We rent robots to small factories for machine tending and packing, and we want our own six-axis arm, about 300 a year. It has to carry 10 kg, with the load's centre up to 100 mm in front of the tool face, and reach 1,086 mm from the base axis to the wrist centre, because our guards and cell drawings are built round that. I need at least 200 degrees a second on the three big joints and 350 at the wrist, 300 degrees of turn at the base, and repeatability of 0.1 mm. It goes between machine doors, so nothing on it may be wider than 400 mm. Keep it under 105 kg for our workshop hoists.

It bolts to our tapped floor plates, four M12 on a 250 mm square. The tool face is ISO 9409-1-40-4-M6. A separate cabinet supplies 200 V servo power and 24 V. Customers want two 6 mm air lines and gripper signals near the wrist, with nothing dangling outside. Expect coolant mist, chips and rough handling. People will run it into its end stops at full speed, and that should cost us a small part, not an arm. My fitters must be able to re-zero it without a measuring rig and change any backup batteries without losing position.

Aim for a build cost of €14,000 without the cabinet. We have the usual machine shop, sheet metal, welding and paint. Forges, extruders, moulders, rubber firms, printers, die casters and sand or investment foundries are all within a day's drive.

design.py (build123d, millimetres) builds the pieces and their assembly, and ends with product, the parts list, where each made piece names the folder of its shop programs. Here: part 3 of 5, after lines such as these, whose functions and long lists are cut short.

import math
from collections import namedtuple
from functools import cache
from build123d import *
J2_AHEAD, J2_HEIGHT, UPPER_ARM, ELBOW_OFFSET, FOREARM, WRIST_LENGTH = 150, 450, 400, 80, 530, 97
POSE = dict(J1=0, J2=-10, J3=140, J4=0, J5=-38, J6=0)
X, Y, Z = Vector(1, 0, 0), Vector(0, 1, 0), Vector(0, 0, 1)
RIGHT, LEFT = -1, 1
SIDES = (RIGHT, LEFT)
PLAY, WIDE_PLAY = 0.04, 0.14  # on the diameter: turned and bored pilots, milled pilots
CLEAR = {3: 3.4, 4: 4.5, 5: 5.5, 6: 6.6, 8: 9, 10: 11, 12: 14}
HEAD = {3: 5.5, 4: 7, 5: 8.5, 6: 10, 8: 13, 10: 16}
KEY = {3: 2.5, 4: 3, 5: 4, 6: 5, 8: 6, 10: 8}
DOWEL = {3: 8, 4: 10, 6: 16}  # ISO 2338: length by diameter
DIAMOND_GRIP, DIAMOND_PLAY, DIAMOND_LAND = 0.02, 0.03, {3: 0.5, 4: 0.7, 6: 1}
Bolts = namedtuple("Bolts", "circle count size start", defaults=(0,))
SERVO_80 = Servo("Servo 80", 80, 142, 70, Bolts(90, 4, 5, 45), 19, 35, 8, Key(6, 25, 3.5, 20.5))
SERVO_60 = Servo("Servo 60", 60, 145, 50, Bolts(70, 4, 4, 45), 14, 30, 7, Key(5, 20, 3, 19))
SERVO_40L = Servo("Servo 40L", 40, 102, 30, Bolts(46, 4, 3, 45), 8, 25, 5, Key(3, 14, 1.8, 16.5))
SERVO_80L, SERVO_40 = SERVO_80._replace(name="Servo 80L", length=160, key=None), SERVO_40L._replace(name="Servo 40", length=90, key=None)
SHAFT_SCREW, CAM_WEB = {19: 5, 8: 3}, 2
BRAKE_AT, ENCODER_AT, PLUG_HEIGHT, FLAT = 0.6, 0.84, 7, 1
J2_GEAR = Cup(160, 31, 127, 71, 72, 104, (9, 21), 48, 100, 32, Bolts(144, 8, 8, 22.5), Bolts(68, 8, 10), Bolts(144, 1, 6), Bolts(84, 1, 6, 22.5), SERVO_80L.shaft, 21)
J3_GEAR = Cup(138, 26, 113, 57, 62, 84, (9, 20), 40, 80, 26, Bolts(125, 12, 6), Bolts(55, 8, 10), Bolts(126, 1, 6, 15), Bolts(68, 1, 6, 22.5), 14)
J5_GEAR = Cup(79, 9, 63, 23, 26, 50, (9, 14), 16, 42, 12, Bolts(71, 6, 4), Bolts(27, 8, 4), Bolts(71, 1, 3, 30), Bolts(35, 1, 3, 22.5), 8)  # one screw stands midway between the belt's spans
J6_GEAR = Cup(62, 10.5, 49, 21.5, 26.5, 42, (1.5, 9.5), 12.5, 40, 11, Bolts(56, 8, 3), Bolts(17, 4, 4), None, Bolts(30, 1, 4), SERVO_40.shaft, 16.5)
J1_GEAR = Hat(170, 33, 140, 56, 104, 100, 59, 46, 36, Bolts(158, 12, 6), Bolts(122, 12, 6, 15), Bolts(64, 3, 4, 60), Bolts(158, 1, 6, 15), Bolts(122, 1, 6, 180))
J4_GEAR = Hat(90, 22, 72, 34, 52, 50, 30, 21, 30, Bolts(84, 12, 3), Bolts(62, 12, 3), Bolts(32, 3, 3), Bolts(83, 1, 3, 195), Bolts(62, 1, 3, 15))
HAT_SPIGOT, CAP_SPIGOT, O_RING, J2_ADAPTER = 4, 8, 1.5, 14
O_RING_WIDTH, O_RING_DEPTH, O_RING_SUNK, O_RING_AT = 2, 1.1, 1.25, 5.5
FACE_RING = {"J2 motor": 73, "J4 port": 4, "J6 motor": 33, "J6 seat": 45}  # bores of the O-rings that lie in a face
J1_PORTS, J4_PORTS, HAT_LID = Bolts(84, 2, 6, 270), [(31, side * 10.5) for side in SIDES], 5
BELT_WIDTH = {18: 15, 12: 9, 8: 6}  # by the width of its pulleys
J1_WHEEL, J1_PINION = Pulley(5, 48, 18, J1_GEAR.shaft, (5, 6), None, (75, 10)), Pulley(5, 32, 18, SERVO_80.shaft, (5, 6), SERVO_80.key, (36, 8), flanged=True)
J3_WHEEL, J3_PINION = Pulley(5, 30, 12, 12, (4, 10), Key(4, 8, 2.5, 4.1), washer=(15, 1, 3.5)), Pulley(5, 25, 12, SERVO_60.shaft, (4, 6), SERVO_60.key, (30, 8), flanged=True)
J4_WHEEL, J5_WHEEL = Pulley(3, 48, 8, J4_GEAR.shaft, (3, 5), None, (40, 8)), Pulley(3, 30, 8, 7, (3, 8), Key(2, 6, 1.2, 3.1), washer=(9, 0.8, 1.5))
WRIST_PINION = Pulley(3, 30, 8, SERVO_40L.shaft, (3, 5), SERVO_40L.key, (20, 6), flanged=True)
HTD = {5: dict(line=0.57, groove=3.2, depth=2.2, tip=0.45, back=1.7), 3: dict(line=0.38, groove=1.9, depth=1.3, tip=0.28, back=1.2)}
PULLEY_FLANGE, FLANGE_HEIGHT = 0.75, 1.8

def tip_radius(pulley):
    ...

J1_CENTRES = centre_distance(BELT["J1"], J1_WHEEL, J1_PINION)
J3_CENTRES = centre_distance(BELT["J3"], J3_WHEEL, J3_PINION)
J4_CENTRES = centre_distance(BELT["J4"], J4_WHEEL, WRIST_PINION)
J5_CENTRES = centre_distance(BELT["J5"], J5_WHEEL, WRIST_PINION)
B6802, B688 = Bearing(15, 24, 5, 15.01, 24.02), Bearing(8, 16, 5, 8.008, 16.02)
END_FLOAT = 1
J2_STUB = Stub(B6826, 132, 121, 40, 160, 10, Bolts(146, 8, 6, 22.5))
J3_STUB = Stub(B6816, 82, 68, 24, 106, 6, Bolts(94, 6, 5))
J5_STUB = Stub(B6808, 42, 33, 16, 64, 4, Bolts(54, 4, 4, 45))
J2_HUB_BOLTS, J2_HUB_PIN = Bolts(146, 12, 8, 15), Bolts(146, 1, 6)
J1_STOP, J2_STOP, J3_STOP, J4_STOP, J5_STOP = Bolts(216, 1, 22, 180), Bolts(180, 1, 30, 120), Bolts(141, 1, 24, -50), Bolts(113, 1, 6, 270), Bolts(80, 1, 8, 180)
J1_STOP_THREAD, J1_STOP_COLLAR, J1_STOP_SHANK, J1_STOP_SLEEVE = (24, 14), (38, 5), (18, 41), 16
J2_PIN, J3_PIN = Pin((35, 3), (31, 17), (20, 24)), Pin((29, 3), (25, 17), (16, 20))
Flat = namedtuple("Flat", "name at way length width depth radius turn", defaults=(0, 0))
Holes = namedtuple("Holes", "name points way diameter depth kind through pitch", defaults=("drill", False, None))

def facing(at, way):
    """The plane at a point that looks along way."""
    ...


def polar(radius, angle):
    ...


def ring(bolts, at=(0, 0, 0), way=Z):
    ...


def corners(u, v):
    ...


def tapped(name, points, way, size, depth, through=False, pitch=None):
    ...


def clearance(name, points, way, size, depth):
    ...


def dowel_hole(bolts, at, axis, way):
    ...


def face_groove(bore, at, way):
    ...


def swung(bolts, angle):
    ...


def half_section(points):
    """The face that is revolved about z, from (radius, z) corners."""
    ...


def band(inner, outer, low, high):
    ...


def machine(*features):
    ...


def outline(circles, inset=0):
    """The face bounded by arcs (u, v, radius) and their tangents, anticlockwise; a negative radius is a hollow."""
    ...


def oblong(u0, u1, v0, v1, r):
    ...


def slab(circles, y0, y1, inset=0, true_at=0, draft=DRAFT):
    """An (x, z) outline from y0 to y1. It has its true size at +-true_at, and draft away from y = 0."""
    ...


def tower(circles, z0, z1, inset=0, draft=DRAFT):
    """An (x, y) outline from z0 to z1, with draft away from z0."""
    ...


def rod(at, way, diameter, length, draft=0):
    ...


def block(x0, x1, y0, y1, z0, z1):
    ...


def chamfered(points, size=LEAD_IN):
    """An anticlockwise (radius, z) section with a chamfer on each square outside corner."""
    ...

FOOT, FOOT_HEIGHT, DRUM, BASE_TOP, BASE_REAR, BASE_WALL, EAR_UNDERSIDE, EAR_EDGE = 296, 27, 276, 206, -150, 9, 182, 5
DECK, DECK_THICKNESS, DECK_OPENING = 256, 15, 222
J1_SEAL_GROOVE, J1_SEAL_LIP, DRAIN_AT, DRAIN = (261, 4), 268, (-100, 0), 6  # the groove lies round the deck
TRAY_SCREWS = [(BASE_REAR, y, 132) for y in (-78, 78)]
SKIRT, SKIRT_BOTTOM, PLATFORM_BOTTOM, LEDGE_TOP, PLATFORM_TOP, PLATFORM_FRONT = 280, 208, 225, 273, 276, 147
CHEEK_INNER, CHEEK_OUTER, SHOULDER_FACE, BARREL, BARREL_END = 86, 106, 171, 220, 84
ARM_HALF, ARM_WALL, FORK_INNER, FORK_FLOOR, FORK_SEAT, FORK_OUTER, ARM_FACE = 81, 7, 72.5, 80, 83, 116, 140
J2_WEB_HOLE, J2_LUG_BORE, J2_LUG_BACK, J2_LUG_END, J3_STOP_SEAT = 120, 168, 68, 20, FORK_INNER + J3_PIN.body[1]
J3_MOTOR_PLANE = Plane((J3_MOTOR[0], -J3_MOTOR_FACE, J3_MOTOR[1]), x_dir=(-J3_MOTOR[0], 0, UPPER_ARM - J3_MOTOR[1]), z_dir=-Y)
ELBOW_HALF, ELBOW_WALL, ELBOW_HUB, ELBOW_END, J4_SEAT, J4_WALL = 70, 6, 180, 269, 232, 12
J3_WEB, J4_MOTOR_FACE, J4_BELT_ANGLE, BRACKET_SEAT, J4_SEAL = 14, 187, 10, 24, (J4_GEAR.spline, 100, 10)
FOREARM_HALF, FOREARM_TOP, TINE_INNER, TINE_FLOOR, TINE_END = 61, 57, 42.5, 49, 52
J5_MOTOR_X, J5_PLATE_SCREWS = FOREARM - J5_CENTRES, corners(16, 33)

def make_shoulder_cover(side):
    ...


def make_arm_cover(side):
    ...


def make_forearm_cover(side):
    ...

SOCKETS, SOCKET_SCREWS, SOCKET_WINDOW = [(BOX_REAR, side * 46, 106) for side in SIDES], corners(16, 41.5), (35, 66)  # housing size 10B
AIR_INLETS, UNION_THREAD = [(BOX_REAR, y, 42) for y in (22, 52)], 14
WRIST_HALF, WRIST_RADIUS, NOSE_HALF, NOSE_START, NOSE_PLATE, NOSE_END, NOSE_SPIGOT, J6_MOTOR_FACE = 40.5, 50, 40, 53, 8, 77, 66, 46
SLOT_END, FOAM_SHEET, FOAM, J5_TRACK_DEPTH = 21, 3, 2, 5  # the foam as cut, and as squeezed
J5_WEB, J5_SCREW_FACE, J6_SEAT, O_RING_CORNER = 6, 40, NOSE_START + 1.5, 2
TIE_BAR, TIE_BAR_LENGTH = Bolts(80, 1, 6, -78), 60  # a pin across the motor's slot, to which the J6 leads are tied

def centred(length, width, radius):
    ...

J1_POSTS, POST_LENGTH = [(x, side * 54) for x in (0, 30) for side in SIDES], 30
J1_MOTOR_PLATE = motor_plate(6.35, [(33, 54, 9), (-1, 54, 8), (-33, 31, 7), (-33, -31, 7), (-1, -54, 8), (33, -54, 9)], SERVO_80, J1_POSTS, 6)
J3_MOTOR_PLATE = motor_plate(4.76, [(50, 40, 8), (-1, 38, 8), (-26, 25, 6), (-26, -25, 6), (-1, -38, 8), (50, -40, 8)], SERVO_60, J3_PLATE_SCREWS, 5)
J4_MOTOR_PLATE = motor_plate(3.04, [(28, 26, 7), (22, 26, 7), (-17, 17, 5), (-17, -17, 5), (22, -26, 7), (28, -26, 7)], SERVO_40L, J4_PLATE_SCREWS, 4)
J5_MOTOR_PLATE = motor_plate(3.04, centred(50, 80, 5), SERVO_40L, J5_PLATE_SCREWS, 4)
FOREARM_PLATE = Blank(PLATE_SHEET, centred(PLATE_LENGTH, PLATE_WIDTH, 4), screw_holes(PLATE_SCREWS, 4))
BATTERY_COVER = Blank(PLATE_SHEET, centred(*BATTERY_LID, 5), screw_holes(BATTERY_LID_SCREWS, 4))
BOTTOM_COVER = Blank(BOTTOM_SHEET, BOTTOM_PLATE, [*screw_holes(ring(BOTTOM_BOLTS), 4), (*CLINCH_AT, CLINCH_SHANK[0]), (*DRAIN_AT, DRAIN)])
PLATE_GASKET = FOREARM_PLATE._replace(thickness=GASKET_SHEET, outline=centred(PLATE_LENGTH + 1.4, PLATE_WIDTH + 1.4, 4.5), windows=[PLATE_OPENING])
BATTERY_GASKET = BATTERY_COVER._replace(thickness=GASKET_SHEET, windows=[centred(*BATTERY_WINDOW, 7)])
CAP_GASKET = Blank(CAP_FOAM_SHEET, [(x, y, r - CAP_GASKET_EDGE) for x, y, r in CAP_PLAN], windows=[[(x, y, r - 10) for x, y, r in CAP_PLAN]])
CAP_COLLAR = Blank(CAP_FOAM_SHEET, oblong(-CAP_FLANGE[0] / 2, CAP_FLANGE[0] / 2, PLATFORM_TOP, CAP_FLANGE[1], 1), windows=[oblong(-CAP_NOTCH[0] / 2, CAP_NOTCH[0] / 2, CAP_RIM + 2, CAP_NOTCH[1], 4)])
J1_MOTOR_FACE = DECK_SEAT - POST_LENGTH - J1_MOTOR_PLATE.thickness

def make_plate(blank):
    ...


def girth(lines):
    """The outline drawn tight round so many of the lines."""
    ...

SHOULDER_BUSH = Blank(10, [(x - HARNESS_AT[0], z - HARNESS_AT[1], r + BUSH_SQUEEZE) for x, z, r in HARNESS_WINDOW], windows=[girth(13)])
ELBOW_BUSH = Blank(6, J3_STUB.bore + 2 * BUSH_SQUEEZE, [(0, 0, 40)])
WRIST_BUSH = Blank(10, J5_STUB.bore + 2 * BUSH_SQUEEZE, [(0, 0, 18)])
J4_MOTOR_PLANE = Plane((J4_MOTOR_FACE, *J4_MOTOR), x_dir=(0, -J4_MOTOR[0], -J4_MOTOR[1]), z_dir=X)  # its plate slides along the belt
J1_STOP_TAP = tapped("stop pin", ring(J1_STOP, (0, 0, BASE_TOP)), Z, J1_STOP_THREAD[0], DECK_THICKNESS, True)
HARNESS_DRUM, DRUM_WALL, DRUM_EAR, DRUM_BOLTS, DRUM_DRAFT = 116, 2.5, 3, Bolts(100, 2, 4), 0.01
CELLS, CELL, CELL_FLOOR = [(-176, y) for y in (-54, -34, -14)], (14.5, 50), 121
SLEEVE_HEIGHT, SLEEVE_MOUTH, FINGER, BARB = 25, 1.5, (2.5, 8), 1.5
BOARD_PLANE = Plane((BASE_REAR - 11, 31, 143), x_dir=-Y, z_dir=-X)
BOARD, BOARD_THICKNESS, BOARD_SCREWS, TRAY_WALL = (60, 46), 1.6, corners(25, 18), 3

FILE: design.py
def make_battery_tray():
    floor, top, wall = CELL_FLOOR - FOAM, CELL_FLOOR + SLEEVE_HEIGHT, CELL[0] / 2 + 0.25
    bottom, tip, bosses = floor - TRAY_WALL, CELL[0] / 2 - BARB - wall - 0.1, [BOARD_PLANE.from_local_coords(p) for p in BOARD_SCREWS]
    with BuildPart() as part:
        for edge in (oblong(-73, 73, bottom, 168, 4), [(y, z, 5.5) for _, y, z in TRAY_SCREWS]):
            add(Plane.YZ * tower(edge, BASE_REAR, BASE_REAR - TRAY_WALL, draft=0))
        for x, y in CELLS:  # each cell stands in a sleeve on a foam pad, which lifts it against the barb of a finger
            add([rod((x, y, bottom), Z, CELL[0] + 5, top - bottom), block(x, BASE_REAR, y - FINGER[1] / 2, y + FINGER[1] / 2, bottom, top)])
            revolve(Pos(x, y) * half_section([(0, floor), (wall, floor), (wall, top - 2 * SLEEVE_MOUTH), (wall + SLEEVE_MOUTH, top), (0, top)]), Axis((x, y, 0), Z), mode=Mode.SUBTRACT)
            with BuildSketch(Plane((x + wall + 0.1, y, CELL_FLOOR + CELL[1]), x_dir=X, z_dir=-Y)):
                Polygon((0, -35), (FINGER[0], -35), (FINGER[0], 4.5), (1.2, 4.5), (tip, 0.6), (tip, 0), (0, 0), align=None)
            extrude(amount=FINGER[1] / 2, both=True)
        add([rod(point, X, 7.5, 10) for point in bosses])
        add([rod(point, X, 2.3, 9.5) for point in bosses], mode=Mode.SUBTRACT)
        add([rod(point, -X, CLEAR[4], TRAY_WALL) for point in TRAY_SCREWS], mode=Mode.SUBTRACT)
    return part.part


def make_battery_board():
    with BuildPart() as part:
        with BuildSketch():
            Rectangle(*BOARD)
            with Locations(*BOARD_SCREWS):
                Circle(1.6, mode=Mode.SUBTRACT)
        extrude(amount=BOARD_THICKNESS)
    return part.part


# ---------------------------------------------------------------- turned pieces, about z
# section: anticlockwise (radius, z); groove: (root radius, z from, z to), for an O-ring or a thread's run-out; thread: (size, z from, z to)
Turned = namedtuple("Turned", "section cuts groove thread", defaults=((), None, None))
# seal: outside and width of the lip seal between the two bearings
# cam_screw (size, length) and cam_washer (diameter, thickness) hold the cam against the thrust that draws it into the cup
Input = namedtuple("Input", "gear bearing seal flange hub wheel cam_screw cam_washer")
J3_INPUT, J5_INPUT = Input(J3_GEAR, B6802, (21, 3), 6, 12.5, J3_WHEEL, (5, 12), (18, 2)), Input(J5_GEAR, B688, (12, 3), 3, 5.5, J5_WHEEL, (3, 8), (10, 1))
HUB_PLUG = 12  # drains the J2 reducer, and lets a key in to free the motor's shaft
PULLEY_GAP, END_GAP, GUIDE_FLANGE, HUB_WEB, HUB_NOSE = 0.5, 0.2, 3, 16, 7
HUB_RING_AT = BARREL_END - CHEEK_OUTER - HUB_NOSE / 2
# Tool face to ISO 9409-1-40-4-M6
FLANGE_DISC, FLANGE_SPIGOT, FLANGE_RECESS, FLANGE_BOLTS, FLANGE_PIN, FLANGE_GRIP = 80, 50, 25, Bolts(40, 4, 6, 45), 6, 5.5
FLANGE_BACK = J6_SEAT + J6_GEAR.length - WRIST_LENGTH


def bolt_holes(bolts, z, thickness):
    return clearance("bolt holes", ring(bolts, (0, 0, z)), Z, bolts.size, thickness)


def o_ring_groove(bore, z=-O_RING_AT):
    return bore / 2 - O_RING_SUNK, z - O_RING_WIDTH / 2, z + O_RING_WIDTH / 2


def grease_hole(radius, angle, z, size=4, thread=None, way=None):
    """For a nipple or a drain plug. Near the O-ring the thread is short, and a narrow way goes on."""
    at, length = [(*polar(radius, angle), z)], z + CAP_SPIGOT
    if thread:
        return [tapped("grease hole", at, Z, size, thread), Holes("grease way", at, Z, way, length, "drill", True)]
    return [tapped("grease hole", at, Z, size, length, True)]


# Each nipple has room for a coupler of 15. J2's stands on a pipe, level with the motor's end, and J5's between the belt's spans.
J2_GREASE, GREASE_PIPE = grease_hole(48, 270, J2_ADAPTER, 6, 8, 2.5), 150
CAP_GREASE = {J3_INPUT: grease_hole(36.5, 20, J3_INPUT.flange), J5_INPUT: grease_hole(22, 180, J5_INPUT.flange, 4, 5.1, 1.5)}
CAP_DRAIN = {J3_INPUT: grease_hole(36.5, 200, J3_INPUT.flange), J5_INPUT: grease_hole(19.5, 0, J5_INPUT.flange)}


def stub(size):
    bore, seat, pilot, shoulder = size.bore / 2, size.bearing.shaft / 2, (size.pilot - WIDE_PLAY) / 2, size.bearing.width + END_FLOAT - size.length
    jacks = ring(swung(size.bolts, 180 / size.bolts.count)._replace(count=2), (0, 0, size.flange))
    return Turned(chamfered([(bore, -size.length), (seat, -size.length), (seat, shoulder), (pilot, shoulder), (pilot, 0), (size.outside / 2, 0), (size.outside / 2, size.flange), (bore, size.flange)]),
                  [bolt_holes(size.bolts, size.flange, size.flange), tapped("jacking holes", jacks, Z, size.bolts.size, size.flange, True)])


def input_cap(size):
    gear, seat, seal, spigot = size.gear, size.bearing.seat / 2, size.seal[0] / 2, (size.gear.gear - PLAY) / 2
    inner, outer, hub = size.bearing.width - CAP_SPIGOT, size.hub - size.bearing.width - 0.1, size.bearing.outside / 2 + 6
    return Turned(chamfered([(seat, -CAP_SPIGOT), (spigot, -CAP_SPIGOT), (spigot, 0), (gear.outside / 2, 0), (gear.outside / 2, size.flange), (hub, size.flange), (hub, size.hub),
                             (seat, size.hub), (seat, outer), (seal, outer), (seal, inner), (seat, inner)], 0.3),
                  [bolt_holes(gear.bolts._replace(start=-gear.bolts.start), size.flange, size.flange), *CAP_GREASE[size], *CAP_DRAIN[size]], o_ring_groove(gear.gear))

def input_shaft(size):
    """Each end stands short of its washer, so that one screw clamps the pulley against the step, and the other the cam against the collar."""
    (collar, end), cam, seat, wheel, step = size.gear.cam, size.gear.shaft / 2, size.bearing.shaft / 2, size.wheel, size.hub + PULLEY_GAP
    tip, top, foot, key = wheel.bore / 2, step + wheel.width - wheel.washer[2] - END_GAP, END_GAP - end, wheel.key
    return Turned(chamfered([(0, foot), (cam, foot), (cam, -collar), (seat + 1, -collar), (seat + 1, -CAP_SPIGOT), (seat, -CAP_SPIGOT), (seat, step), (tip - 0.01, step), (tip - 0.01, top), (0, top)], 0.15),
                  [Flat("flat for the cam", (cam - FLAT, 0, -collar - 10), X, 30, 20, FLAT, 4.5),
                   Flat("keyway", (tip - key.sunk, 0, step + key.middle + 2), X, key.width, key.length + 4, key.sunk, 0.45 * key.width),
                   tapped("cam screw", [(0, 0, foot)], -Z, *size.cam_screw),
                   tapped("end screw", [(0, 0, top)], Z, wheel.screw[0], wheel.screw[1] + 0.5)])


def j1_stop_pin():
    (size, stud), (collar, rim), (shank, top) = J1_STOP_THREAD, J1_STOP_COLLAR, J1_STOP_SHANK
    return Turned(chamfered([(0, -stud), (size / 2, -stud), (size / 2, 0), (collar / 2, 0), (collar / 2, rim), (shank / 2 + 1, rim), (shank / 2, rim + 2), (shank / 2, top), (0, top)], 1),
                  [Holes("tommy hole", [(shank / 2, 0, top - 7)], X, 6, shank, "drill", True)], (size / 2 - 1.15, -3, 0), (size, -stud, -3))


def stop_pin(size):
    """Its head bears on z = 0, and its body is 0.06 tight."""
    (head, top), body, nose, end = size.head, (size.body[0] + 0.06) / 2, size.nose[0] / 2, -size.body[1] - size.nose[1]
    return Turned(chamfered([(0, end), (nose, end), (nose, -size.body[1]), (body, -size.body[1]), (body, 0), (head / 2, 0), (head / 2, top), (0, top)]),
                  [tapped("puller hole", [(0, 0, top)], Z, 6, 10)])


def guide_tube(gear):
    outside, length, flange = gear.bore / 2 - 0.3, gear.length + HAT_SPIGOT + gear.reach + 2, gear.guide_bolts.circle / 2 + gear.guide_bolts.size + 2
    bore = round(1.8 * outside) / 2
    return Turned(chamfered([(bore, -length), (outside, -length), (outside, 0), (flange, 0), (flange, GUIDE_FLANGE), (bore + 2, GUIDE_FLANGE), (bore, GUIDE_FLANGE - 2)], 0.3),
                  [bolt_holes(gear.guide_bolts, GUIDE_FLANGE, GUIDE_FLANGE)])


def j2_adapter():
    spigot, bore, outside = (J2_GEAR.gear - PLAY) / 2, SERVO_80.pilot / 2, (J2_GEAR.outside - WIDE_PLAY) / 2
    return Turned(chamfered([(bore, -CAP_SPIGOT), (spigot, -CAP_SPIGOT), (spigot, 0), (outside, 0), (outside, J2_ADAPTER), (bore, J2_ADAPTER)]),
                  [bolt_holes(J2_GEAR.bolts, J2_ADAPTER, J2_ADAPTER), tapped("motor screws", ring(SERVO_80.bolts, (0, 0, J2_ADAPTER)), Z, 5, 11),
                   tapped("drum screws", ring(DRUM_BOLTS, (0, 0, J2_ADAPTER)), Z, 4, 9), *J2_GREASE, face_groove(FACE_RING["J2 motor"], (0, 0, J2_ADAPTER), Z),
                   Holes("dowel hole", ring(J2_GEAR.pin, (0, 0, J2_ADAPTER)), Z, J2_GEAR.pin.size, J2_ADAPTER, "ream", True)], o_ring_groove(J2_GEAR.gear))


def j2_hub():
    face, pilot, nose, top = BARREL_END - CHEEK_OUTER, (J2_STUB.pilot - WIDE_PLAY) / 2, (J2_GEAR.centre - PLAY) / 2, J2_STUB.flange
    return Turned(chamfered([(0, face - HUB_NOSE), (nose, face - HUB_NOSE), (nose, face), (J2_GEAR.output / 2 - 1, face), (J2_GEAR.output / 2 - 1, face + 2), (pilot, face + 2), (pilot, 0),
                             (J2_STUB.outside / 2 + 2, 0), (J2_STUB.outside / 2 + 2, top), (50, top), (50, face + HUB_WEB), (0, face + HUB_WEB)]),
                  [bolt_holes(J2_HUB_BOLTS, top, top), bolt_holes(J2_GEAR.output_bolts, face + HUB_WEB, HUB_WEB),
                   *[Holes("dowel hole", ring(pin, (0, 0, z)), Z, pin.size, depth, "ream", True) for pin, z, depth in ((J2_HUB_PIN, top, top), (J2_GEAR.output_pin, face + HUB_WEB, HUB_WEB))],
                   tapped("plug", [(0, 0, face + HUB_WEB)], Z, HUB_PLUG, HUB_WEB + HUB_NOSE, True)], o_ring_groove(J2_GEAR.centre, HUB_RING_AT))


def tool_flange():
    """The recess in its back goes 3 over the rim of the J6 output, and centres it."""
    back, step, floor, seat, web = NOSE_END + 1 - WRIST_LENGTH, -9, -6, J6_GEAR.output / 2, FLANGE_BACK + FLANGE_GRIP
    return Turned(chamfered([(0, FLANGE_BACK), (seat, FLANGE_BACK), (seat, back), (FLANGE_DISC / 2, back), (FLANGE_DISC / 2, step), (FLANGE_SPIGOT / 2 - 0.01, step),
                             (FLANGE_SPIGOT / 2 - 0.01, 0), (FLANGE_RECESS / 2, 0), (FLANGE_RECESS / 2, floor), (0, floor)]),
                  [Holes("counterbores", ring(J6_GEAR.output_bolts, (0, 0, floor)), Z, 7.5, floor - web, "counterbore"), bolt_holes(J6_GEAR.output_bolts, web, FLANGE_GRIP),
                   tapped("tool screws", ring(FLANGE_BOLTS), Z, 6, 9), Holes("pin hole", [(0, FLANGE_BOLTS.circle / 2, 0)], Z, FLANGE_PIN, 8, "ream"),
                   dowel_hole(J6_GEAR.output_pin, (0, 0, FLANGE_BACK), Z, -Z)])


def make_turned(piece):
    with BuildPart() as part:
        revolve(half_section(piece.section), Axis.Z)
        if piece.groove:
            root, low, high = piece.groove
            revolve(half_section([(root, low), (root + 3, low), (root + 3, high), (root, high)]), Axis.Z, mode=Mode.SUBTRACT)
        machine(*piece.cuts)
    return part.part


# ---------------------------------------------------------------- pieces that share a form
def make_bottom_plate():
    return make_plate(BOTTOM_COVER)


def make_j1_guide_tube():
    return make_turned(guide_tube(J1_GEAR))


def make_j1_motor_plate():
    return make_plate(J1_MOTOR_PLATE)


def make_shoulder_bush():
    return make_plate(SHOULDER_BUSH)


def make_j2_adapter():
    return make_turned(j2_adapter())


def make_j2_stub():
    return make_turned(stub(J2_STUB))


def make_j2_hub():
    return make_turned(j2_hub())


def make_j3_input_cap():
    return make_turned(input_cap(J3_INPUT))


def make_j3_input_shaft():
    return make_turned(input_shaft(J3_INPUT))


def make_j3_stub():
    return make_turned(stub(J3_STUB))


def make_elbow_bush():
    return make_plate(ELBOW_BUSH)


def make_wrist_bush():
    return make_plate(WRIST_BUSH)


def make_harness_cap_gasket():
    return make_plate(CAP_GASKET)


def make_harness_cap_collar():
    return make_plate(CAP_COLLAR)


def make_j3_motor_plate():
    return make_plate(J3_MOTOR_PLATE)


def make_j4_motor_plate():
    return make_plate(J4_MOTOR_PLATE)


def make_j1_stop_pin():
    return make_turned(j1_stop_pin())


def make_j2_stop_pin():
    return make_turned(stop_pin(J2_PIN))


def make_stop_pin():
    return make_turned(stop_pin(J3_PIN))


def make_j4_guide_tube():
    return make_turned(guide_tube(J4_GEAR))


def make_j5_input_cap():
    return make_turned(input_cap(J5_INPUT))


def make_j5_input_shaft():
    return make_turned(input_shaft(J5_INPUT))


def make_j5_stub():
    return make_turned(stub(J5_STUB))


def make_j5_motor_plate():
    return make_plate(J5_MOTOR_PLATE)


def make_tool_flange():
    return make_turned(tool_flange())


def make_battery_lid_gasket():
    return make_plate(BATTERY_GASKET)


def make_battery_lid():
    return make_plate(BATTERY_COVER)


def make_forearm_plate_gasket():
    return make_plate(PLATE_GASKET)


def make_forearm_plate():
    return make_plate(FOREARM_PLATE)


def make_right_shoulder_cover():
    return make_shoulder_cover(RIGHT)


def make_left_shoulder_cover():
    return make_shoulder_cover(LEFT)


def make_right_arm_cover():
    return make_arm_cover(RIGHT)


def make_left_arm_cover():
    return make_arm_cover(LEFT)


def make_right_forearm_cover():
    return make_forearm_cover(RIGHT)


def make_left_forearm_cover():
    return make_forearm_cover(LEFT)


# ---------------------------------------------------------------- bought pieces
def make_ring(*section):
    with BuildPart() as part:
        revolve(half_section(section), Axis.Z)
    return part.part


def hexagon(across_flats, z):
    return Face(Wire.make_polygon([(*polar(across_flats / math.sqrt(3), 60 * k), z) for k in range(6)]))


@cache
def make_screw(standard, size, length):
    r, tip = size / 2, min(0.12 * size, 0.6)
    if standard == "ISO4762":
        head, key = [(HEAD[size] / 2, 0), (HEAD[size] / 2, 0.9 * size), (HEAD[size] / 2 - 0.1 * size, size)], KEY[size]
    elif standard == "ISO7380":
        rim = (0.95 if size < 6 else 0.875) * size
        head, key = [(rim, 0), (rim, 0.1 * size), (0.79 * rim, 0.36 * size), (0.42 * size, 0.55 * size)], 0.62 * size
    elif standard == "TAPPING":
        head, key, tip = [(0.95 * size, 0), (0.95 * size, 0.48 * size), (0.63 * size, 0.83 * size)], 0.6 * size, 0.4 * size
    else:
        head, key = [], size / 2 * (standard == "ISO4026")
    top = head[-1][1] if head else 0
    with BuildPart() as part:
        revolve(half_section([(0, -length), (r - tip, -length), (r, tip - length), (r, 0), *head, (0, top)]), Axis.Z)
        if key:
            extrude(hexagon(key, top), 0.55 * (top or size), dir=-Z, mode=Mode.SUBTRACT)
    return part.part


def make_hex_fitting(across_flats, height, section):
    """A hexagon on z = 0, with whatever is turned above and below it."""
    with BuildPart() as part:
        extrude(hexagon(across_flats, 0), height, dir=Z)
        revolve(half_section(section), Axis.Z)
    return part.part


def make_nut(height):
    with BuildPart() as part:
        extrude(hexagon(18, 0), height, dir=Z)
        revolve(half_section([(6, 0), (9, 0), (10.5, 1.2), (10.5, height - 1.2), (9, height), (6, height)]), Axis.Z, mode=Mode.INTERSECT)
    return part.part


def make_post():
    with BuildPart() as part:
        add(make_hex_fitting(10, POST_LENGTH, band(0, 3, POST_LENGTH, POST_LENGTH + 10)))
        Hole(3, 14)
    return part.part


def make_union(bore):
    """M12 bulkhead fitting: a push-in air union, or the hand's round socket."""
    with BuildPart() as part:
        add(make_hex_fitting(15, 4, [(0, -UNION_THREAD), (6, -UNION_THREAD), (6, 11), (5, 11), (5, 13), (0, 13)]))
        with Locations((0, 0, 13)):
            Hole(bore / 2, 13 + UNION_THREAD if bore < 8 else 8)
    return part.part


def make_socket():
    """Rectangular bulkhead housing with its insert and the holes for its screws."""
    with BuildPart() as part:
        add([tower(centred(43, 93, 4), 0, 4, draft=0), tower(centred(36, 73, 4), 4, 24, draft=0), tower(centred(33, 64, 4.5), 0, -12, draft=0), tower(centred(30, 66, 3), 24, 32, draft=0)])
        with Locations(*SOCKET_SCREWS):
            Hole(CLEAR[4] / 2)
    return part.part


def make_hood():
    with BuildPart() as part:
        add(tower(centred(42, 82, 5), 24, 72))
        fillet(part.edges().group_by(Axis.Z)[-1], 3)
        add(tower(centred(30, 66, 3), 24, 32, draft=0), mode=Mode.SUBTRACT)
        extrude(hexagon(27, 72), 12, dir=Z)
        for end in SIDES:  # locking levers
            add([block(-24, 24, end * 40, end * 46, 38, 50), block(-10, 10, end * 40, end * 49, 26, 38)])
            add([block(side * 18, side * 24, end * 30, end * 46, 12, 38) for side in SIDES])
    return part.part


def make_bearing(size):
    """Inner and outer ring."""
    race = (size.bore + 0.32 * (size.outside - size.bore)) / 2
    inner, outer = (raceway(r, size.width / 2, size.width / 5) for r in (race, race + 0.05))
    return (make_ring((size.bore / 2, 0), (race, 0), *inner, (race, size.width), (size.bore / 2, size.width)),
            make_ring((race + 0.05, 0), (size.outside / 2, 0), (size.outside / 2, size.width), (race + 0.05, size.width), *outer[::-1]))


def make_lip_seal(bore, outside, width):
    """Its back lies on z = 0, its sprung lip looks down."""
    lip, case, wall = bore / 2, outside / 2 + 0.1, (outside - bore) / 8
    return make_ring((lip, -0.75 * width), (lip + wall / 2, -0.95 * width), (lip + 2 * wall, -0.95 * width), (lip + 2 * wall, -0.3 * width), (case - wall, -0.3 * width),
                     (case - wall, -width), (case, -width), (case, 0), (lip + wall / 2, 0))


@cache
def make_dowel(size, length):
    return make_ring(*chamfered(list(band(0, size / 2, 0, length)), 0.1 * size))


@cache
def make_diamond_pin(size, head):
    """Its shank lies under z = 0, and the lands of its head look along y."""
    shank, r, foot, land, lead = (size + DIAMOND_GRIP) / 2, (size - DIAMOND_PLAY) / 2, -DOWEL[size] / 2, DIAMOND_LAND[size] / 2, 0.15 * size
    with BuildPart() as part:
        revolve(half_section([(0, 0), (r, 0), (r, head - 2 * lead), (r - lead, head), (0, head)]), Axis.Z)
        with BuildSketch():
            Polygon((r - lead, 0), (land, r), (-land, r), (lead - r, 0), (-land, -r), (land, -r), align=None)
        extrude(amount=head, mode=Mode.INTERSECT)
        revolve(half_section([(0, foot), (shank - lead, foot), (shank, foot + lead), (shank, 0), (0, 0)]), Axis.Z)
    return part.part


def make_skirt_seal():
    """Its foot is pressed in between the deck and the base, and its lip wipes the underside of the shoulder's skirt."""
    inner, outer, lip, floor = (DECK - WIDE_PLAY) / 2 - 0.2, J1_SEAL_GROOVE[0] / 2 + 0.2, J1_SEAL_LIP / 2, BASE_TOP - J1_SEAL_GROOVE[1]
    return make_ring((inner, floor), (outer, floor), (outer, BASE_TOP + 0.2), (lip + 0.3, SKIRT_BOTTOM - 0.5), (lip, SKIRT_BOTTOM + 0.3), (inner, BASE_TOP + 0.6))


def make_buffer(pin, stop):
    return make_ring(*band(pin.nose[0] / 2 - 0.25, stop.size / 2, -pin.body[1] - pin.nose[1], -pin.body[1]))


SMALL_WASHER = {3: (3.2, 7, 0.5), 4: (4.3, 9, 0.8)}  # ISO 7089
NIPPLE_THREAD = {4: 4, 6: 5.5}


@cache
def make_nipple(size):
    """The M6 is to DIN 71412 A."""
    flats, height, head = {4: (6, 2, [(1.2, 3), (2, 4), (1.2, 5), (0, 5)]), 6: (7, 3, [(2.2, 5.5), (3.25, 7), (2.2, 9.5), (0, 9.5)])}[size]
    with BuildPart() as part:
        add(make_hex_fitting(flats, height, [(0, -NIPPLE_THREAD[size]), (size / 2, -NIPPLE_THREAD[size]), (size / 2, height), *head]))
        Hole(0.15 * size)
    return part.part


def make_grease_pipe():
    with BuildPart() as part:
        add(make_hex_fitting(9, GREASE_PIPE, band(0, 3, -NIPPLE_THREAD[6], 0)))
        with Locations((0, 0, GREASE_PIPE)):
            CounterBoreHole(1.25, 3, 8)
    return part.part


@cache
def make_key(key):
    with BuildPart() as part:
        with BuildSketch():
            SlotOverall(key.length, key.width, 90)
        extrude(amount=key.width)
    return part.part


def key_seat(key, shaft):
    return facing((shaft / 2 - key.sunk, 0, key.middle), X).location


def set_screw_tips(pulley):
    """Where a hub's two set screws bear: on the key and the shaft, or on two flats."""
    r, key, z = pulley.bore / 2, pulley.key, pulley.width + pulley.hub[1] / 2
    return [(way * reach + Z * z, way) for way, reach in zip((X, Y), (r - key.sunk + key.width, r) if key else (r - FLAT, r - FLAT))]


@cache
def make_pulley(pulley):
    """The motor's pulley guides the belt between two flanges; the other has none, so that the belt slides on."""
    tip, form, bore, key = tip_radius(pulley), HTD[pulley.pitch], pulley.bore / 2, pulley.key
    with BuildPart() as part:
        with BuildSketch() as teeth:
            Circle(tip)
            with PolarLocations(tip - form["depth"] + form["groove"] / 2, pulley.teeth):
                add(outline([(0, 0, form["groove"] / 2), (3, 0, form["groove"] / 2 + 0.3)]), mode=Mode.SUBTRACT)
            fillet([corner for corner in teeth.vertices() if Vector(corner).length > tip - 0.01], form["tip"])
        extrude(amount=pulley.width)
        if pulley.flanged:
            add([rod((0, 0, z), Z, 2 * (tip + FLANGE_HEIGHT), PULLEY_FLANGE) for z in (0, pulley.width - PULLEY_FLANGE)])
        if pulley.hub:
            add(rod((0, 0, pulley.width), Z, *pulley.hub))
            add([rod(Z * at.Z, way, pulley.screw[0], pulley.hub[0]) for at, way in set_screw_tips(pulley)], mode=Mode.SUBTRACT)
        else:
            add(rod((0, 0, pulley.width), -Z, pulley.washer[0] + 1, pulley.washer[2]), mode=Mode.SUBTRACT)
        Hole(bore)
        if key:
            add(block(0, bore - key.sunk + key.width + 0.2, -key.width / 2, key.width / 2, 0, 2 * pulley.width), mode=Mode.SUBTRACT)
    return part.part


def make_end_washer(wheel):
    return make_ring(*band(wheel.screw[0] / 2 + 0.15, wheel.washer[0] / 2, 0, wheel.washer[1]))


def make_cam_washer(size):
    return make_ring(*band(CLEAR[size.cam_screw[0]] / 2, size.cam_washer[0] / 2, 0, size.cam_washer[1]))


# A cable tie with a mounting eye. loop: what it is drawn round, about z; the eye lies at +x, and its screw looks along y.
Tie = namedtuple("Tie", "loop size eye")
TIE_STRAP, TIE_EYE = 1.5, 2


def tie_stand(tie):
    """From the face that it is screwed to, up to the bundle's middle."""
    return TIE_STRAP + max(r - v for _, v, r in tie.loop)


def make_tie(tie):
    foot, half = -tie_stand(tie), 0.6 * tie.size
    with BuildPart() as part:
        add([tower(tie.loop, -half, half, 0.1 - TIE_STRAP, 0), slab([(2, 0, half), (tie.eye, 0, tie.size)], foot, foot + TIE_EYE, draft=0)])
        add([tower(tie.loop, -tie.size, tie.size, draft=0), rod((tie.eye, foot, 0), Y, CLEAR[tie.size], TIE_EYE)], mode=Mode.SUBTRACT)
    return part.part


# The plain tie in the wrist is drawn round the tie bar and the two J6 leads under it.
BAR_TIE, BAR_TIE_Y = [(0, 0, TIE_BAR.size / 2), (2, 4.6, 2), (-1.8, 4.4, 1.75)], 7


def make_bar_tie():
    with BuildPart() as part:
        extrude(outline(BAR_TIE, -TIE_STRAP) - outline(BAR_TIE), 2.4, both=True)
    return part.part


def make_o_ring(bore):
    with BuildPart() as part:
        Torus((bore + O_RING) / 2, O_RING / 2)
    return part.part


def make_belt(wheel, pinion, centres):
    """The pinion is at the origin."""
    run, width = [(0, 0, tip_radius(pinion)), (centres, 0, tip_radius(wheel))], BELT_WIDTH[wheel.width]
    with BuildPart() as part:
        add(tower(run, (wheel.width - width) / 2, (wheel.width + width) / 2, -HTD[wheel.pitch]["back"], 0))
        add(tower(run, 0, wheel.width, draft=0), mode=Mode.SUBTRACT)
    return part.part


def plug_at(servo, encoder):
    """The middle of the keyed plug for power and brake, or for the encoder."""
    return Vector(servo.square / 2 + PLUG_HEIGHT / 2 - 1, servo.square * (0.16 if encoder else -0.16), -servo.length * (0.91 if encoder else 0.76))


@cache
def make_servo(servo):
    """Stator, brake, encoder and rotor: the flange lies on z = 0, the shaft points up."""
    square, shaft, brake, encoder, core = servo.square, servo.shaft / 2, -BRAKE_AT * servo.length, -ENCODER_AT * servo.length, 0.26 * servo.square
    with BuildSketch() as flange:
        Rectangle(square, square)
        Circle(0.65 * square, mode=Mode.INTERSECT)
    with BuildSketch() as case:
        Rectangle(square, square)
        with Locations(*corners(square / 2, square / 2)):
            relief = square - servo.bolts.circle / math.sqrt(2) + HEAD[servo.bolts.size] + 2
            RectangleRounded(relief, relief, 3, mode=Mode.SUBTRACT)
    with BuildPart() as stator:
        extrude(flange.sketch, -servo.flange)
        extrude(case.sketch, brake)
        add(rod((0, 0, 0), Z, servo.pilot - PLAY, 2.5))
        with Locations(*ring(servo.bolts)):
            Hole(CLEAR[servo.bolts.size] / 2)
        Hole(shaft + PLAY)
        add(rod((0, 0, brake + 8), Z, 2 * core + 1, -brake - 18), mode=Mode.SUBTRACT)
    with BuildPart() as holding_brake:
        extrude(Pos(0, 0, brake) * case.sketch, encoder - brake)
        Hole(shaft + PLAY, servo.length)
        add(rod((0, 0, brake - 10), Z, 0.56 * square + 1, 4), mode=Mode.SUBTRACT)
        with Locations(plug_at(servo, False)):
            Box(PLUG_HEIGHT, 0.22 * square, 12)
    with BuildPart() as sensor:
        extrude(Pos(0, 0, encoder) * case.sketch, -servo.length - encoder)
        add(rod((0, 0, encoder), -Z, 0.6 * square, 9), mode=Mode.SUBTRACT)
        with Locations(plug_at(servo, True)):
            Box(PLUG_HEIGHT, 0.22 * square, 12)
    with BuildPart() as rotor:
        add([rod((0, 0, encoder - 6), Z, servo.shaft, servo.reach - encoder + 6), rod((0, 0, brake + 8.1), Z, 2 * core, -brake - 18.2),
             rod((0, 0, brake - 9.8), Z, 0.56 * square, 3.6), rod((0, 0, encoder - 6), Z, 0.5 * square, 1.5)])
        if servo.key:
            add(key_seat(servo.key, servo.shaft) * make_key(servo.key), mode=Mode.SUBTRACT)
        else:
            add(block(shaft - FLAT, shaft, -shaft, shaft, 0.36 * servo.reach, servo.reach), mode=Mode.SUBTRACT)
            add(rod((0, 0, servo.reach), -Z, SHAFT_SCREW[servo.shaft], 3 * SHAFT_SCREW[servo.shaft]), mode=Mode.SUBTRACT)
    return stator.part, holding_brake.part, sensor.part, rotor.part


def raceway(radius, z, size):
    """The vee in which the crossed rollers run, from below."""
    return [(radius, z - size), (radius + size, z), (radius, z + size)]


def output_thread_depth(gear):
    return min(2.2 * gear.output_bolts.size, gear.length - gear.cup - 1)


def make_cup_reducer(gear):
    """Circular spline, output bearing, oil seal, flexspline with the output flange, and wave generator."""
    teeth, outside, output, (near, far) = gear.gear / 2, (gear.outside - PLAY) / 2, (gear.output - PLAY) / 2, gear.cam
    spline, nose, vee = min(far, gear.flange - 2), (gear.nose - PLAY) / 2, (gear.housing - gear.cup) / 5
    rollers, lip = gear.cup + 2 * vee, gear.housing - 1.5 * vee
    mounting, way = (0, -Z) if gear.tip else (gear.flange, Z)
    pinned = [dowel_hole(gear.pin, (0, 0, mounting), Z, way)] if gear.pin else []
    with BuildPart() as circular:
        revolve(half_section(band(teeth, outside, 0, spline)), Axis.Z)
        revolve(half_section(band(teeth, teeth + 2, 0, far + 0.5)), Axis.Z)
        machine(bolt_holes(gear.bolts, spline, spline), *pinned)
        if gear == J6_GEAR:
            machine(face_groove(FACE_RING["J6 seat"], (0, 0, 0), -Z))
    with BuildPart() as bearing:
        revolve(half_section([(teeth + 2, spline), (outside, spline), (outside, gear.flange), (nose, gear.flange), (nose, gear.housing), (output + 3, gear.housing), (output + 3, lip), (output + PLAY, lip),
                              *raceway(output + PLAY, rollers, vee)[::-1], (output + PLAY, gear.cup + 1), (teeth + 2, gear.cup + 1)]), Axis.Z)
        machine(bolt_holes(gear.bolts, gear.flange, gear.flange - spline), *pinned)
    with BuildPart() as flexspline:
        revolve(half_section([(teeth - 0.8, near), (teeth - 0.1, near), (teeth - 0.1, gear.cup + 0.5), (output, gear.cup + 0.5), *raceway(output, rollers, vee), (output, gear.length),
                              (gear.centre / 2, gear.length), (gear.centre / 2, gear.cup - 0.5), (teeth - 0.8, gear.cup - 0.5)]), Axis.Z)
        add([rod(point, -Z, gear.output_bolts.size, output_thread_depth(gear)) for point in ring(gear.output_bolts, (0, 0, gear.length))], mode=Mode.SUBTRACT)
        machine(dowel_hole(gear.output_pin, (0, 0, gear.length), Z, Z))
    with BuildPart() as cam:
        bore = gear.shaft / 2 + (0.01 if gear.tip else -0.01)
        revolve(half_section(band(bore, teeth - 0.8 - PLAY, near, far)), Axis.Z)
        if gear.tip:
            hub, hole, end = gear.centre / 2 - 0.3, CLEAR[SHAFT_SCREW[gear.shaft]] / 2, gear.tip + CAM_WEB
            revolve(half_section([(bore, near), (hub, near), (hub, end), (hole, end), (hole, gear.tip), (bore, gear.tip)]), Axis.Z)
        add(block(gear.shaft / 2 - FLAT, gear.shaft, -gear.shaft / 2, gear.shaft / 2, near, far))
    return circular.part, bearing.part, make_ring(*band(output + 0.02, output + 3, lip, gear.housing)), flexspline.part, cam.part


def make_hat_reducer(gear):
    """Flexspline with the mounting plate, output bearing, oil seal, circular spline, and wave generator on its hollow shaft."""
    teeth, outside, spline, shaft, spigot = gear.gear / 2, gear.outside / 2, gear.spline / 2, gear.shaft / 2, (gear.spigot - PLAY) / 2
    plate, vee, top, lid = gear.flange / 3, gear.flange / 10, gear.length + HAT_SPIGOT, gear.length - HAT_LID
    rollers, lip, race, near = plate + 2.5 * vee, gear.flange - 2 * vee, spline - vee, lid - gear.length / 4
    with BuildPart() as flexspline:
        revolve(half_section([(shaft + PLAY, -HAT_SPIGOT), (spigot, -HAT_SPIGOT), (spigot, 0), (outside, 0), (outside, plate), (teeth - 0.1, plate), (teeth - 0.1, lid - 1),
                              (teeth - 0.8, lid - 1), (teeth - 0.8, plate), (shaft + PLAY, plate)]), Axis.Z)
        machine(bolt_holes(gear.bolts, plate, plate), dowel_hole(gear.pin, (0, 0, 0), Z, -Z))
        if gear == J4_GEAR:  # grease slants in to the wave generator, passes the teeth and leaves outside the flexspline
            inlet, outlet = map(Vector, J4_PORTS)
            slant = (Z * plate - inlet / 3).normalized()
            add([rod(inlet - slant * 2, slant, 2, 17), rod(outlet, Z, 3, plate)], mode=Mode.SUBTRACT)
    with BuildPart() as bearing:
        revolve(half_section([(race + PLAY, plate), (outside, plate), (outside, gear.flange), (spline + 2, gear.flange), (spline + 2, lip), (race + PLAY, lip), *raceway(race + PLAY, rollers, vee)[::-1]]), Axis.Z)
        machine(bolt_holes(gear.bolts, gear.flange, gear.flange - plate))
    with BuildPart() as circular:
        revolve(half_section([(teeth + 2, plate + 1), (race, plate + 1), *raceway(race, rollers, vee), (race, lip + 0.5), (spline, lip + 0.5), (spline, gear.length), (spigot, gear.length), (spigot, top),
                              (shaft + PLAY, top), (shaft + PLAY, lid), (teeth, lid), (teeth, near), (teeth + 2, near)]), Axis.Z)
        revolve(half_section(band(gear.bore / 2 - 0.25, shaft + 1, lid + 2, top)), Axis.Z)
        add([rod(point, -Z, gear.output_bolts.size, 2.5 * gear.output_bolts.size) for point in ring(gear.output_bolts, (0, 0, gear.length))], mode=Mode.SUBTRACT)
        add([rod(point, -Z, gear.guide_bolts.size, 6.5) for point in ring(gear.guide_bolts, (0, 0, top))], mode=Mode.SUBTRACT)
        if gear == J1_GEAR:
            add([rod(point, -Z, J1_PORTS.size, top - lid) for point in ring(J1_PORTS, (0, 0, top))], mode=Mode.SUBTRACT)
        machine(dowel_hole(gear.output_pin, (0, 0, gear.length), Z, Z))
    with BuildPart() as cam:
        revolve(half_section([(gear.bore / 2, -gear.reach), (shaft, -gear.reach), (shaft, plate + 0.1), (shaft + 3, plate + 0.1), (shaft + 3, near), (teeth - 0.8 - PLAY, near), (teeth - 0.8 - PLAY, lid - 1),
                              (shaft + 3, lid - 1), (shaft + 3, lid - 0.1), (shaft, lid - 0.1), (shaft, lid + 1.5), (gear.bore / 2, lid + 1.5)]), Axis.Z)
        add([block(shaft - FLAT, shaft, -shaft, shaft, -gear.reach, -2 * HAT_SPIGOT).rotate(Axis.Z, angle) for angle in (0, 90)], mode=Mode.SUBTRACT)
    return flexspline.part, bearing.part, make_ring(*band(spline + 0.02, spline + 2, lip, gear.flange)), circular.part, cam.part


STUD_LENGTH, STUD_IN_FLOOR = 90, 16
BASE = Pos(0, 0, STUD_IN_FLOOR) * Rot(0, 0, -90)
SHOULDER = BASE * Rot(0, 0, POSE["J1"])
ARM = SHOULDER * Pos(J2_AHEAD, 0, J2_HEIGHT) * Rot(0, POSE["J2"], 0)
ELBOW = ARM * Pos(0, 0, UPPER_ARM) * Rot(0, POSE["J3"] - 90, 0) * Pos(0, 0, ELBOW_OFFSET)
FORE = ELBOW * Rot(POSE["J4"], 0, 0)
WRIST = FORE * Pos(FOREARM, 0, 0) * Rot(0, POSE["J5"], 0)
TOOL = WRIST * facing((WRIST_LENGTH, 0, 0), X).location * Rot(0, 0, POSE["J6"])
FRAME = {"base": BASE, "shoulder": SHOULDER, "upper arm": ARM, "elbow": ELBOW, "forearm": FORE, "wrist": WRIST, "flange": TOOL}
OVER = Rot(180, 0, 0)


def place(frame, at, way=Z):
    return frame * facing(at, way).location


def up(distance):
    return Pos(0, 0, distance)


def point_of(frame, at=(0, 0, 0)):
    return [round(v, 3) for v in (frame * Pos(*at)).position]


def way_of(frame, way=Z):
    return [round(v, 7) for v in ((frame * Pos(*way)).position - frame.position).normalized()]


GEAR_AT = dict(J1=place(BASE, (0, 0, BASE_TOP)), J2=place(ARM, (0, J2_GEAR.length - BARREL_END, 0), -Y), J3=place(ARM, (0, -FORK_SEAT - J3_GEAR.flange, UPPER_ARM), Y),
               J4=place(ELBOW, (J4_SEAT, 0, 0), X), J5=place(FORE, (FOREARM, -TINE_FLOOR - J5_GEAR.flange, 0), Y), J6=place(WRIST, (J6_SEAT, 0, 0), X))
OUTPUT_AT = {axis: GEAR_AT[axis] * Rot(0, 0, POSE[axis] - upright) for axis, upright in (("J2", 0), ("J3", 90), ("J5", 0))}
MOTOR_AT = dict(J1=place(BASE, (-J1_CENTRES, 0, J1_MOTOR_FACE)), J2=GEAR_AT["J2"] * up(-J2_ADAPTER), J3=ARM * J3_MOTOR_PLANE.location,
                J4=ELBOW * J4_MOTOR_PLANE.location, J5=place(FORE, (J5_MOTOR_X, -TINE_FLOOR, 0), -Y), J6=place(WRIST, (J6_MOTOR_FACE, 0, 0), X))
SERVO = dict(J1=SERVO_80, J2=SERVO_80L, J3=SERVO_60, J4=SERVO_40L, J5=SERVO_40L, J6=SERVO_40)
CARRIER = dict(J1="base", J2="upper arm", J3="upper arm", J4="elbow", J5="forearm", J6="wrist")

PLUG_SIDE = dict(J1=-90, J2=0, J3=180, J4=-90, J5=180, J6=90)
PINION_AT = {SERVO_80: BASE_TOP - J1_GEAR.reach - J1_MOTOR_FACE, SERVO_60: SERVO_60.reach - J3_PINION.width, SERVO_40L: J4_SEAT - J4_GEAR.reach - J4_MOTOR_FACE}
CAP_AT = {axis: GEAR_AT[axis] * OVER for axis in ("J2", "J3", "J5")}
STUB_AT = dict(J2=place(SHOULDER, (J2_AHEAD, CHEEK_OUTER, J2_HEIGHT), Y), J3=place(ARM, (0, FORK_SEAT, UPPER_ARM), Y), J5=place(FORE, (FOREARM, TINE_FLOOR, 0), Y))
HUB_AT = place(SHOULDER, (J2_AHEAD, -CHEEK_OUTER, J2_HEIGHT), -Y)
WHEEL_AT = dict(J1=GEAR_AT["J1"] * up(-J1_GEAR.reach), J3=CAP_AT["J3"] * up(J3_INPUT.hub + PULLEY_GAP), J4=GEAR_AT["J4"] * up(-J4_GEAR.reach), J5=CAP_AT["J5"] * up(J5_INPUT.hub + PULLEY_GAP))
BELT_STAGE = dict(J1=(J1_WHEEL, J1_PINION, J1_CENTRES), J3=(J3_WHEEL, J3_PINION, J3_CENTRES), J4=(J4_WHEEL, WRIST_PINION, J4_CENTRES), J5=(J5_WHEEL, WRIST_PINION, J5_CENTRES))
GEAR = dict(J1=J1_GEAR, J2=J2_GEAR, J3=J3_GEAR, J4=J4_GEAR, J5=J5_GEAR, J6=J6_GEAR)
RATIO = dict(J1=80, J2=100, J3=100, J4=50, J5=80, J6=50)
O_RING_BORE = {**{axis: GEAR[axis].gear - 2 * O_RING_SUNK for axis in CAP_AT}, "J2 hub": J2_GEAR.centre - 2 * O_RING_SUNK, "J6": NOSE_SPIGOT - 2 * O_RING, "J6 nose": NOSE_SPIGOT, **FACE_RING}
STOP_AT = dict(J1=place(BASE, *J1_STOP_TAP.points), J2=place(SHOULDER, *ring(J2_STOP, (J2_AHEAD, J2_PIN.head[1] - CHEEK_OUTER, J2_HEIGHT), Y), -Y),
               J3=place(ARM, *ring(J3_STOP, (0, J3_STOP_SEAT, UPPER_ARM), Y), Y))
WASHER, LUG, PLUG_SUNK = 2.5, 0.8, 2
TOOL_SCREW_STANDS = 7.5  # the four screws in the flange wait for a tool, and clamp nothing

# ---------------------------------------------------------------- parts list and order of assembly, filled as the copies are placed
copies, bodies, steps, benches, standard, pressed = {}, {}, [], {}, {}, []


def way_in(frame, moves):
    """Straight moves, from a piece's place outward."""
    if len(moves) == 1:
        return {"from": way_of(frame, moves[0]), "travel": moves[0].length}
    return {"path": [[round(move.length * v, 4) for v in way_of(frame, move)] for move in moves]}


def fit(name, shape, body, places, way=Z, travel=60, bench=None):
    """Copies of a piece. They come from way (or by a list of moves), in their own frame; with way None, in one step with the piece before."""
    places = places if isinstance(places, list) else [places]
    names = [f"{name}-{len(copies.get(name, [])) + k + 1}" for k in range(len(places))]
    copies.setdefault(name, []).extend(names)
    bodies.setdefault(body, []).extend(names)
    listed = bench_steps(bench)
    if way is None:
        listed[-1]["put"] += names
    else:
        listed.append({"put": names, **way_in(places[0], way if isinstance(way, list) else [way * travel])})
    return [at * shape for at in places]


def bench_steps(bench):
    """The steps of a sub-assembly, which is put in where its first piece is listed."""
    if bench is None:
        return steps
    if bench not in benches:
        parent, frame, *moves = SUB_ASSEMBLIES[bench]
        benches[bench] = []
        bench_steps(parent).extend([{"group": bench, "steps": benches[bench]}, {"put": ["@" + bench], **way_in(frame, moves)}])
    return benches[bench]


def screws(size, length, body, places, kind="Cap screw", bench=None):
    norm = {"Cap screw": "ISO4762", "Cap screw with thread lock": "ISO4762", "Button screw": "ISO7380", "Set screw": "ISO4026", "Tapping screw": "TAPPING"}[kind]
    thread = f"{'' if norm == 'TAPPING' else 'M'}{size}x{length}"
    standard[f"{kind} {thread}"] = {"bought": f"{norm} {thread}", "finish": "nickel"}
    return fit(f"{kind} {thread}", make_screw(norm, size, length), body, places, Z, length + 12, bench)


# The J4 and J5 output screws are class 12.9, and come with these washers captive; each is listed as a piece of its own
def washers(size, body, places):
    bore, outside, thickness = SMALL_WASHER[size]
    standard[f"Washer M{size}"] = {"bought": f"ISO7089 M{size}"}
    return fit(f"Washer M{size}", make_ring(*band(bore / 2, outside / 2, 0, thickness)), body, places, Z, 20)


def on_washers(size, places):
    return [at * up(SMALL_WASHER[size][2]) for at in places]


def o_ring(name, body, places, way=Z, travel=60, bench=None):
    return fit(f"{name} O-ring", make_o_ring(O_RING_BORE[name]), body, places, way, travel, bench)


def over(frame, holes, grip):
    """Where the heads bear, grip above tapped holes."""
    return [place(frame, point, holes.way) * up(grip) for point in holes.points]


def behind(frame, holes):
    """Where the heads bear, at the far end of clearance holes."""
    return [place(frame, point, -holes.way) * up(holes.depth) for point in holes.points]


def circle_of(at, bolts, z, turn=Location()):
    return [at * Pos(point) * turn for point in ring(bolts, (0, 0, z))]


def motor_screws(axis):
    return circle_of(MOTOR_AT[axis], SERVO[axis].bolts, -SERVO[axis].flange, OVER)


def case_at(axis):
    return MOTOR_AT[axis] * Rot(0, 0, PLUG_SIDE[axis])


def pinion_at(axis):
    return MOTOR_AT[axis] * up(PINION_AT[SERVO[axis]] + BELT_STAGE[axis][1].width) * OVER


def end_seat(axis):
    wheel = BELT_STAGE[axis][0]
    return WHEEL_AT[axis] * up(wheel.width - wheel.washer[2])


def cam_face(axis):
    return GEAR_AT[axis] * up(GEAR[axis].cam[1])


def belt(axis):
    """It is hung on the motor's pulley at the bench, and slides over the other pulley as the two come together."""
    return fit(f"{axis} belt", make_belt(*BELT_STAGE[axis]), CARRIER[axis], pinion_at(axis), [X * -BELT_STAGE[axis][2], Z * -30], bench=f"{axis} motor")


def set_screws(pulley, at, body, bench):
    return [copy for tip, way in set_screw_tips(pulley) for copy in screws(*pulley.screw, body, place(at, tip + way * pulley.screw[1], way), "Set screw", bench)]


def shaft_key(pulley, at, body, bench):
    name = "Key {0}x{0}x{1}".format(*pulley.key)
    standard[name] = {"bought": f"parallel {name.lower()}, DIN 6885 A", "material": "steel C45", "finish": "steel", "grams": round(pulley.key.width ** 2 * pulley.key.length / 135, 1)}
    return fit(name, make_key(pulley.key), body, at * key_seat(pulley.key, pulley.bore), bench=bench)


def dowel(pin, at, z, body, seat, way=Z, bench=None, length=None):
    """A dowel with its middle at z, pressed into the copy seat."""
    length = length or DOWEL[pin.size]
    name = f"Dowel {pin.size}x{length}"
    standard[name] = {"bought": f"ISO2338 {pin.size}x{length}"}
    placed = fit(name, make_dowel(pin.size, length), body, circle_of(at, pin, z - length / 2), way, length + 12, bench)
    pressed.append([copies[name][-1], seat, "press"])
    return placed


def diamond_pin(pin, at, z, body, seat, way=Z, bench=None, passes=0):
    """A diamond pin, pressed into the face of the copy seat at z. Its head looks along way, through a piece as thick as passes, with its lands square to the radius."""
    shank = DOWEL[pin.size] / 2
    name = f"Diamond pin {pin.size}x{DOWEL[pin.size] + passes}"
    standard[name] = {"bought": f"diamond locating pin, hardened and ground, shank {pin.size + DIAMOND_GRIP:g} h5 x {shank:g}, head {pin.size - DIAMOND_PLAY:g} x {shank + passes:g}",
                      "material": "tool steel O1", "finish": "steel", "grams": round(make_diamond_pin(pin.size, shank + passes).volume * 0.00785, 1)}
    placed = fit(name, make_diamond_pin(pin.size, shank + passes), body, place(at * Rot(0, 0, pin.start), (pin.circle / 2, 0, z), way), Z, shank + 20, bench)
    pressed.append([copies[name][-1], seat, "press"])
    return placed


SUB_ASSEMBLIES = {
    "bottom": (None, BASE, Z * -60), "J1 drive": (None, BASE, Z * 220), "J1 reducer": ("J1 drive", BASE, Z * 80), "J1 motor": ("J1 drive", BASE, Z * -80),
    "J2 stop": (None, STOP_AT["J2"], Z * 60), "J3 stop": (None, STOP_AT["J3"], Z * 70), "J3 shaft": ("J3 input", CAP_AT["J3"], Z * -60), "J5 shaft": ("J5 input", CAP_AT["J5"], Z * -40),
    "upper arm": (None, ARM, Z * 260), "elbow": (None, ARM, Z * 220),
    "J3 input": (None, CAP_AT["J3"], Z * 60), "J3 motor": (None, MOTOR_AT["J3"], Z * 150),
    "J4 motor": (None, ELBOW, Z * 5, X * -3, Z * 150), "J4 reducer": (None, GEAR_AT["J4"], Z * 90),
    "forearm": (None, FORE, X * 60), "wrist": (None, FORE, X * 130), "box": (None, BASE, X * -60),
    "J5 input": (None, CAP_AT["J5"], Z * 40), "J5 motor": (None, MOTOR_AT["J5"], Z * 120),
    "J2 hub": (None, HUB_AT, Z * 60), "J5 reducer": (None, GEAR_AT["J5"], Z * -80), "J6 drive": (None, GEAR_AT["J6"], Z * 120), "tool flange": (None, TOOL, Z * 60)}

# ---------------------------------------------------------------- harness
# Loose ETFE wires in a braid for each line. The bundle is gripped in each link and is free in between, so that it twists over some
# 430 at J1, 340 at J3, 220 at J4 and 150 at J5, laid straight near the middle of each range. A slack loop in the left shoulder cover follows J2.
# Every lead is tied on its motor's own link before it reaches its plug.
TIE = {"Base tie": Tie(girth(14), 6, 19), "Barrel tie": Tie(girth(13), 6, 18), "J2 lead tie": Tie([(3, -1, 2), (-2, 0, 3)], 6, 13), "Arm tie": Tie(girth(9), 6, 16),
       "Elbow tie": Tie([(v, -u, r) for u, v, r in girth(9)], 6, 16), "Forearm tie": Tie(girth(7), 6, 16), "Wrist tie": Tie([(2, 0, 1.75), (-2, 0, 2)], 4, 10)}
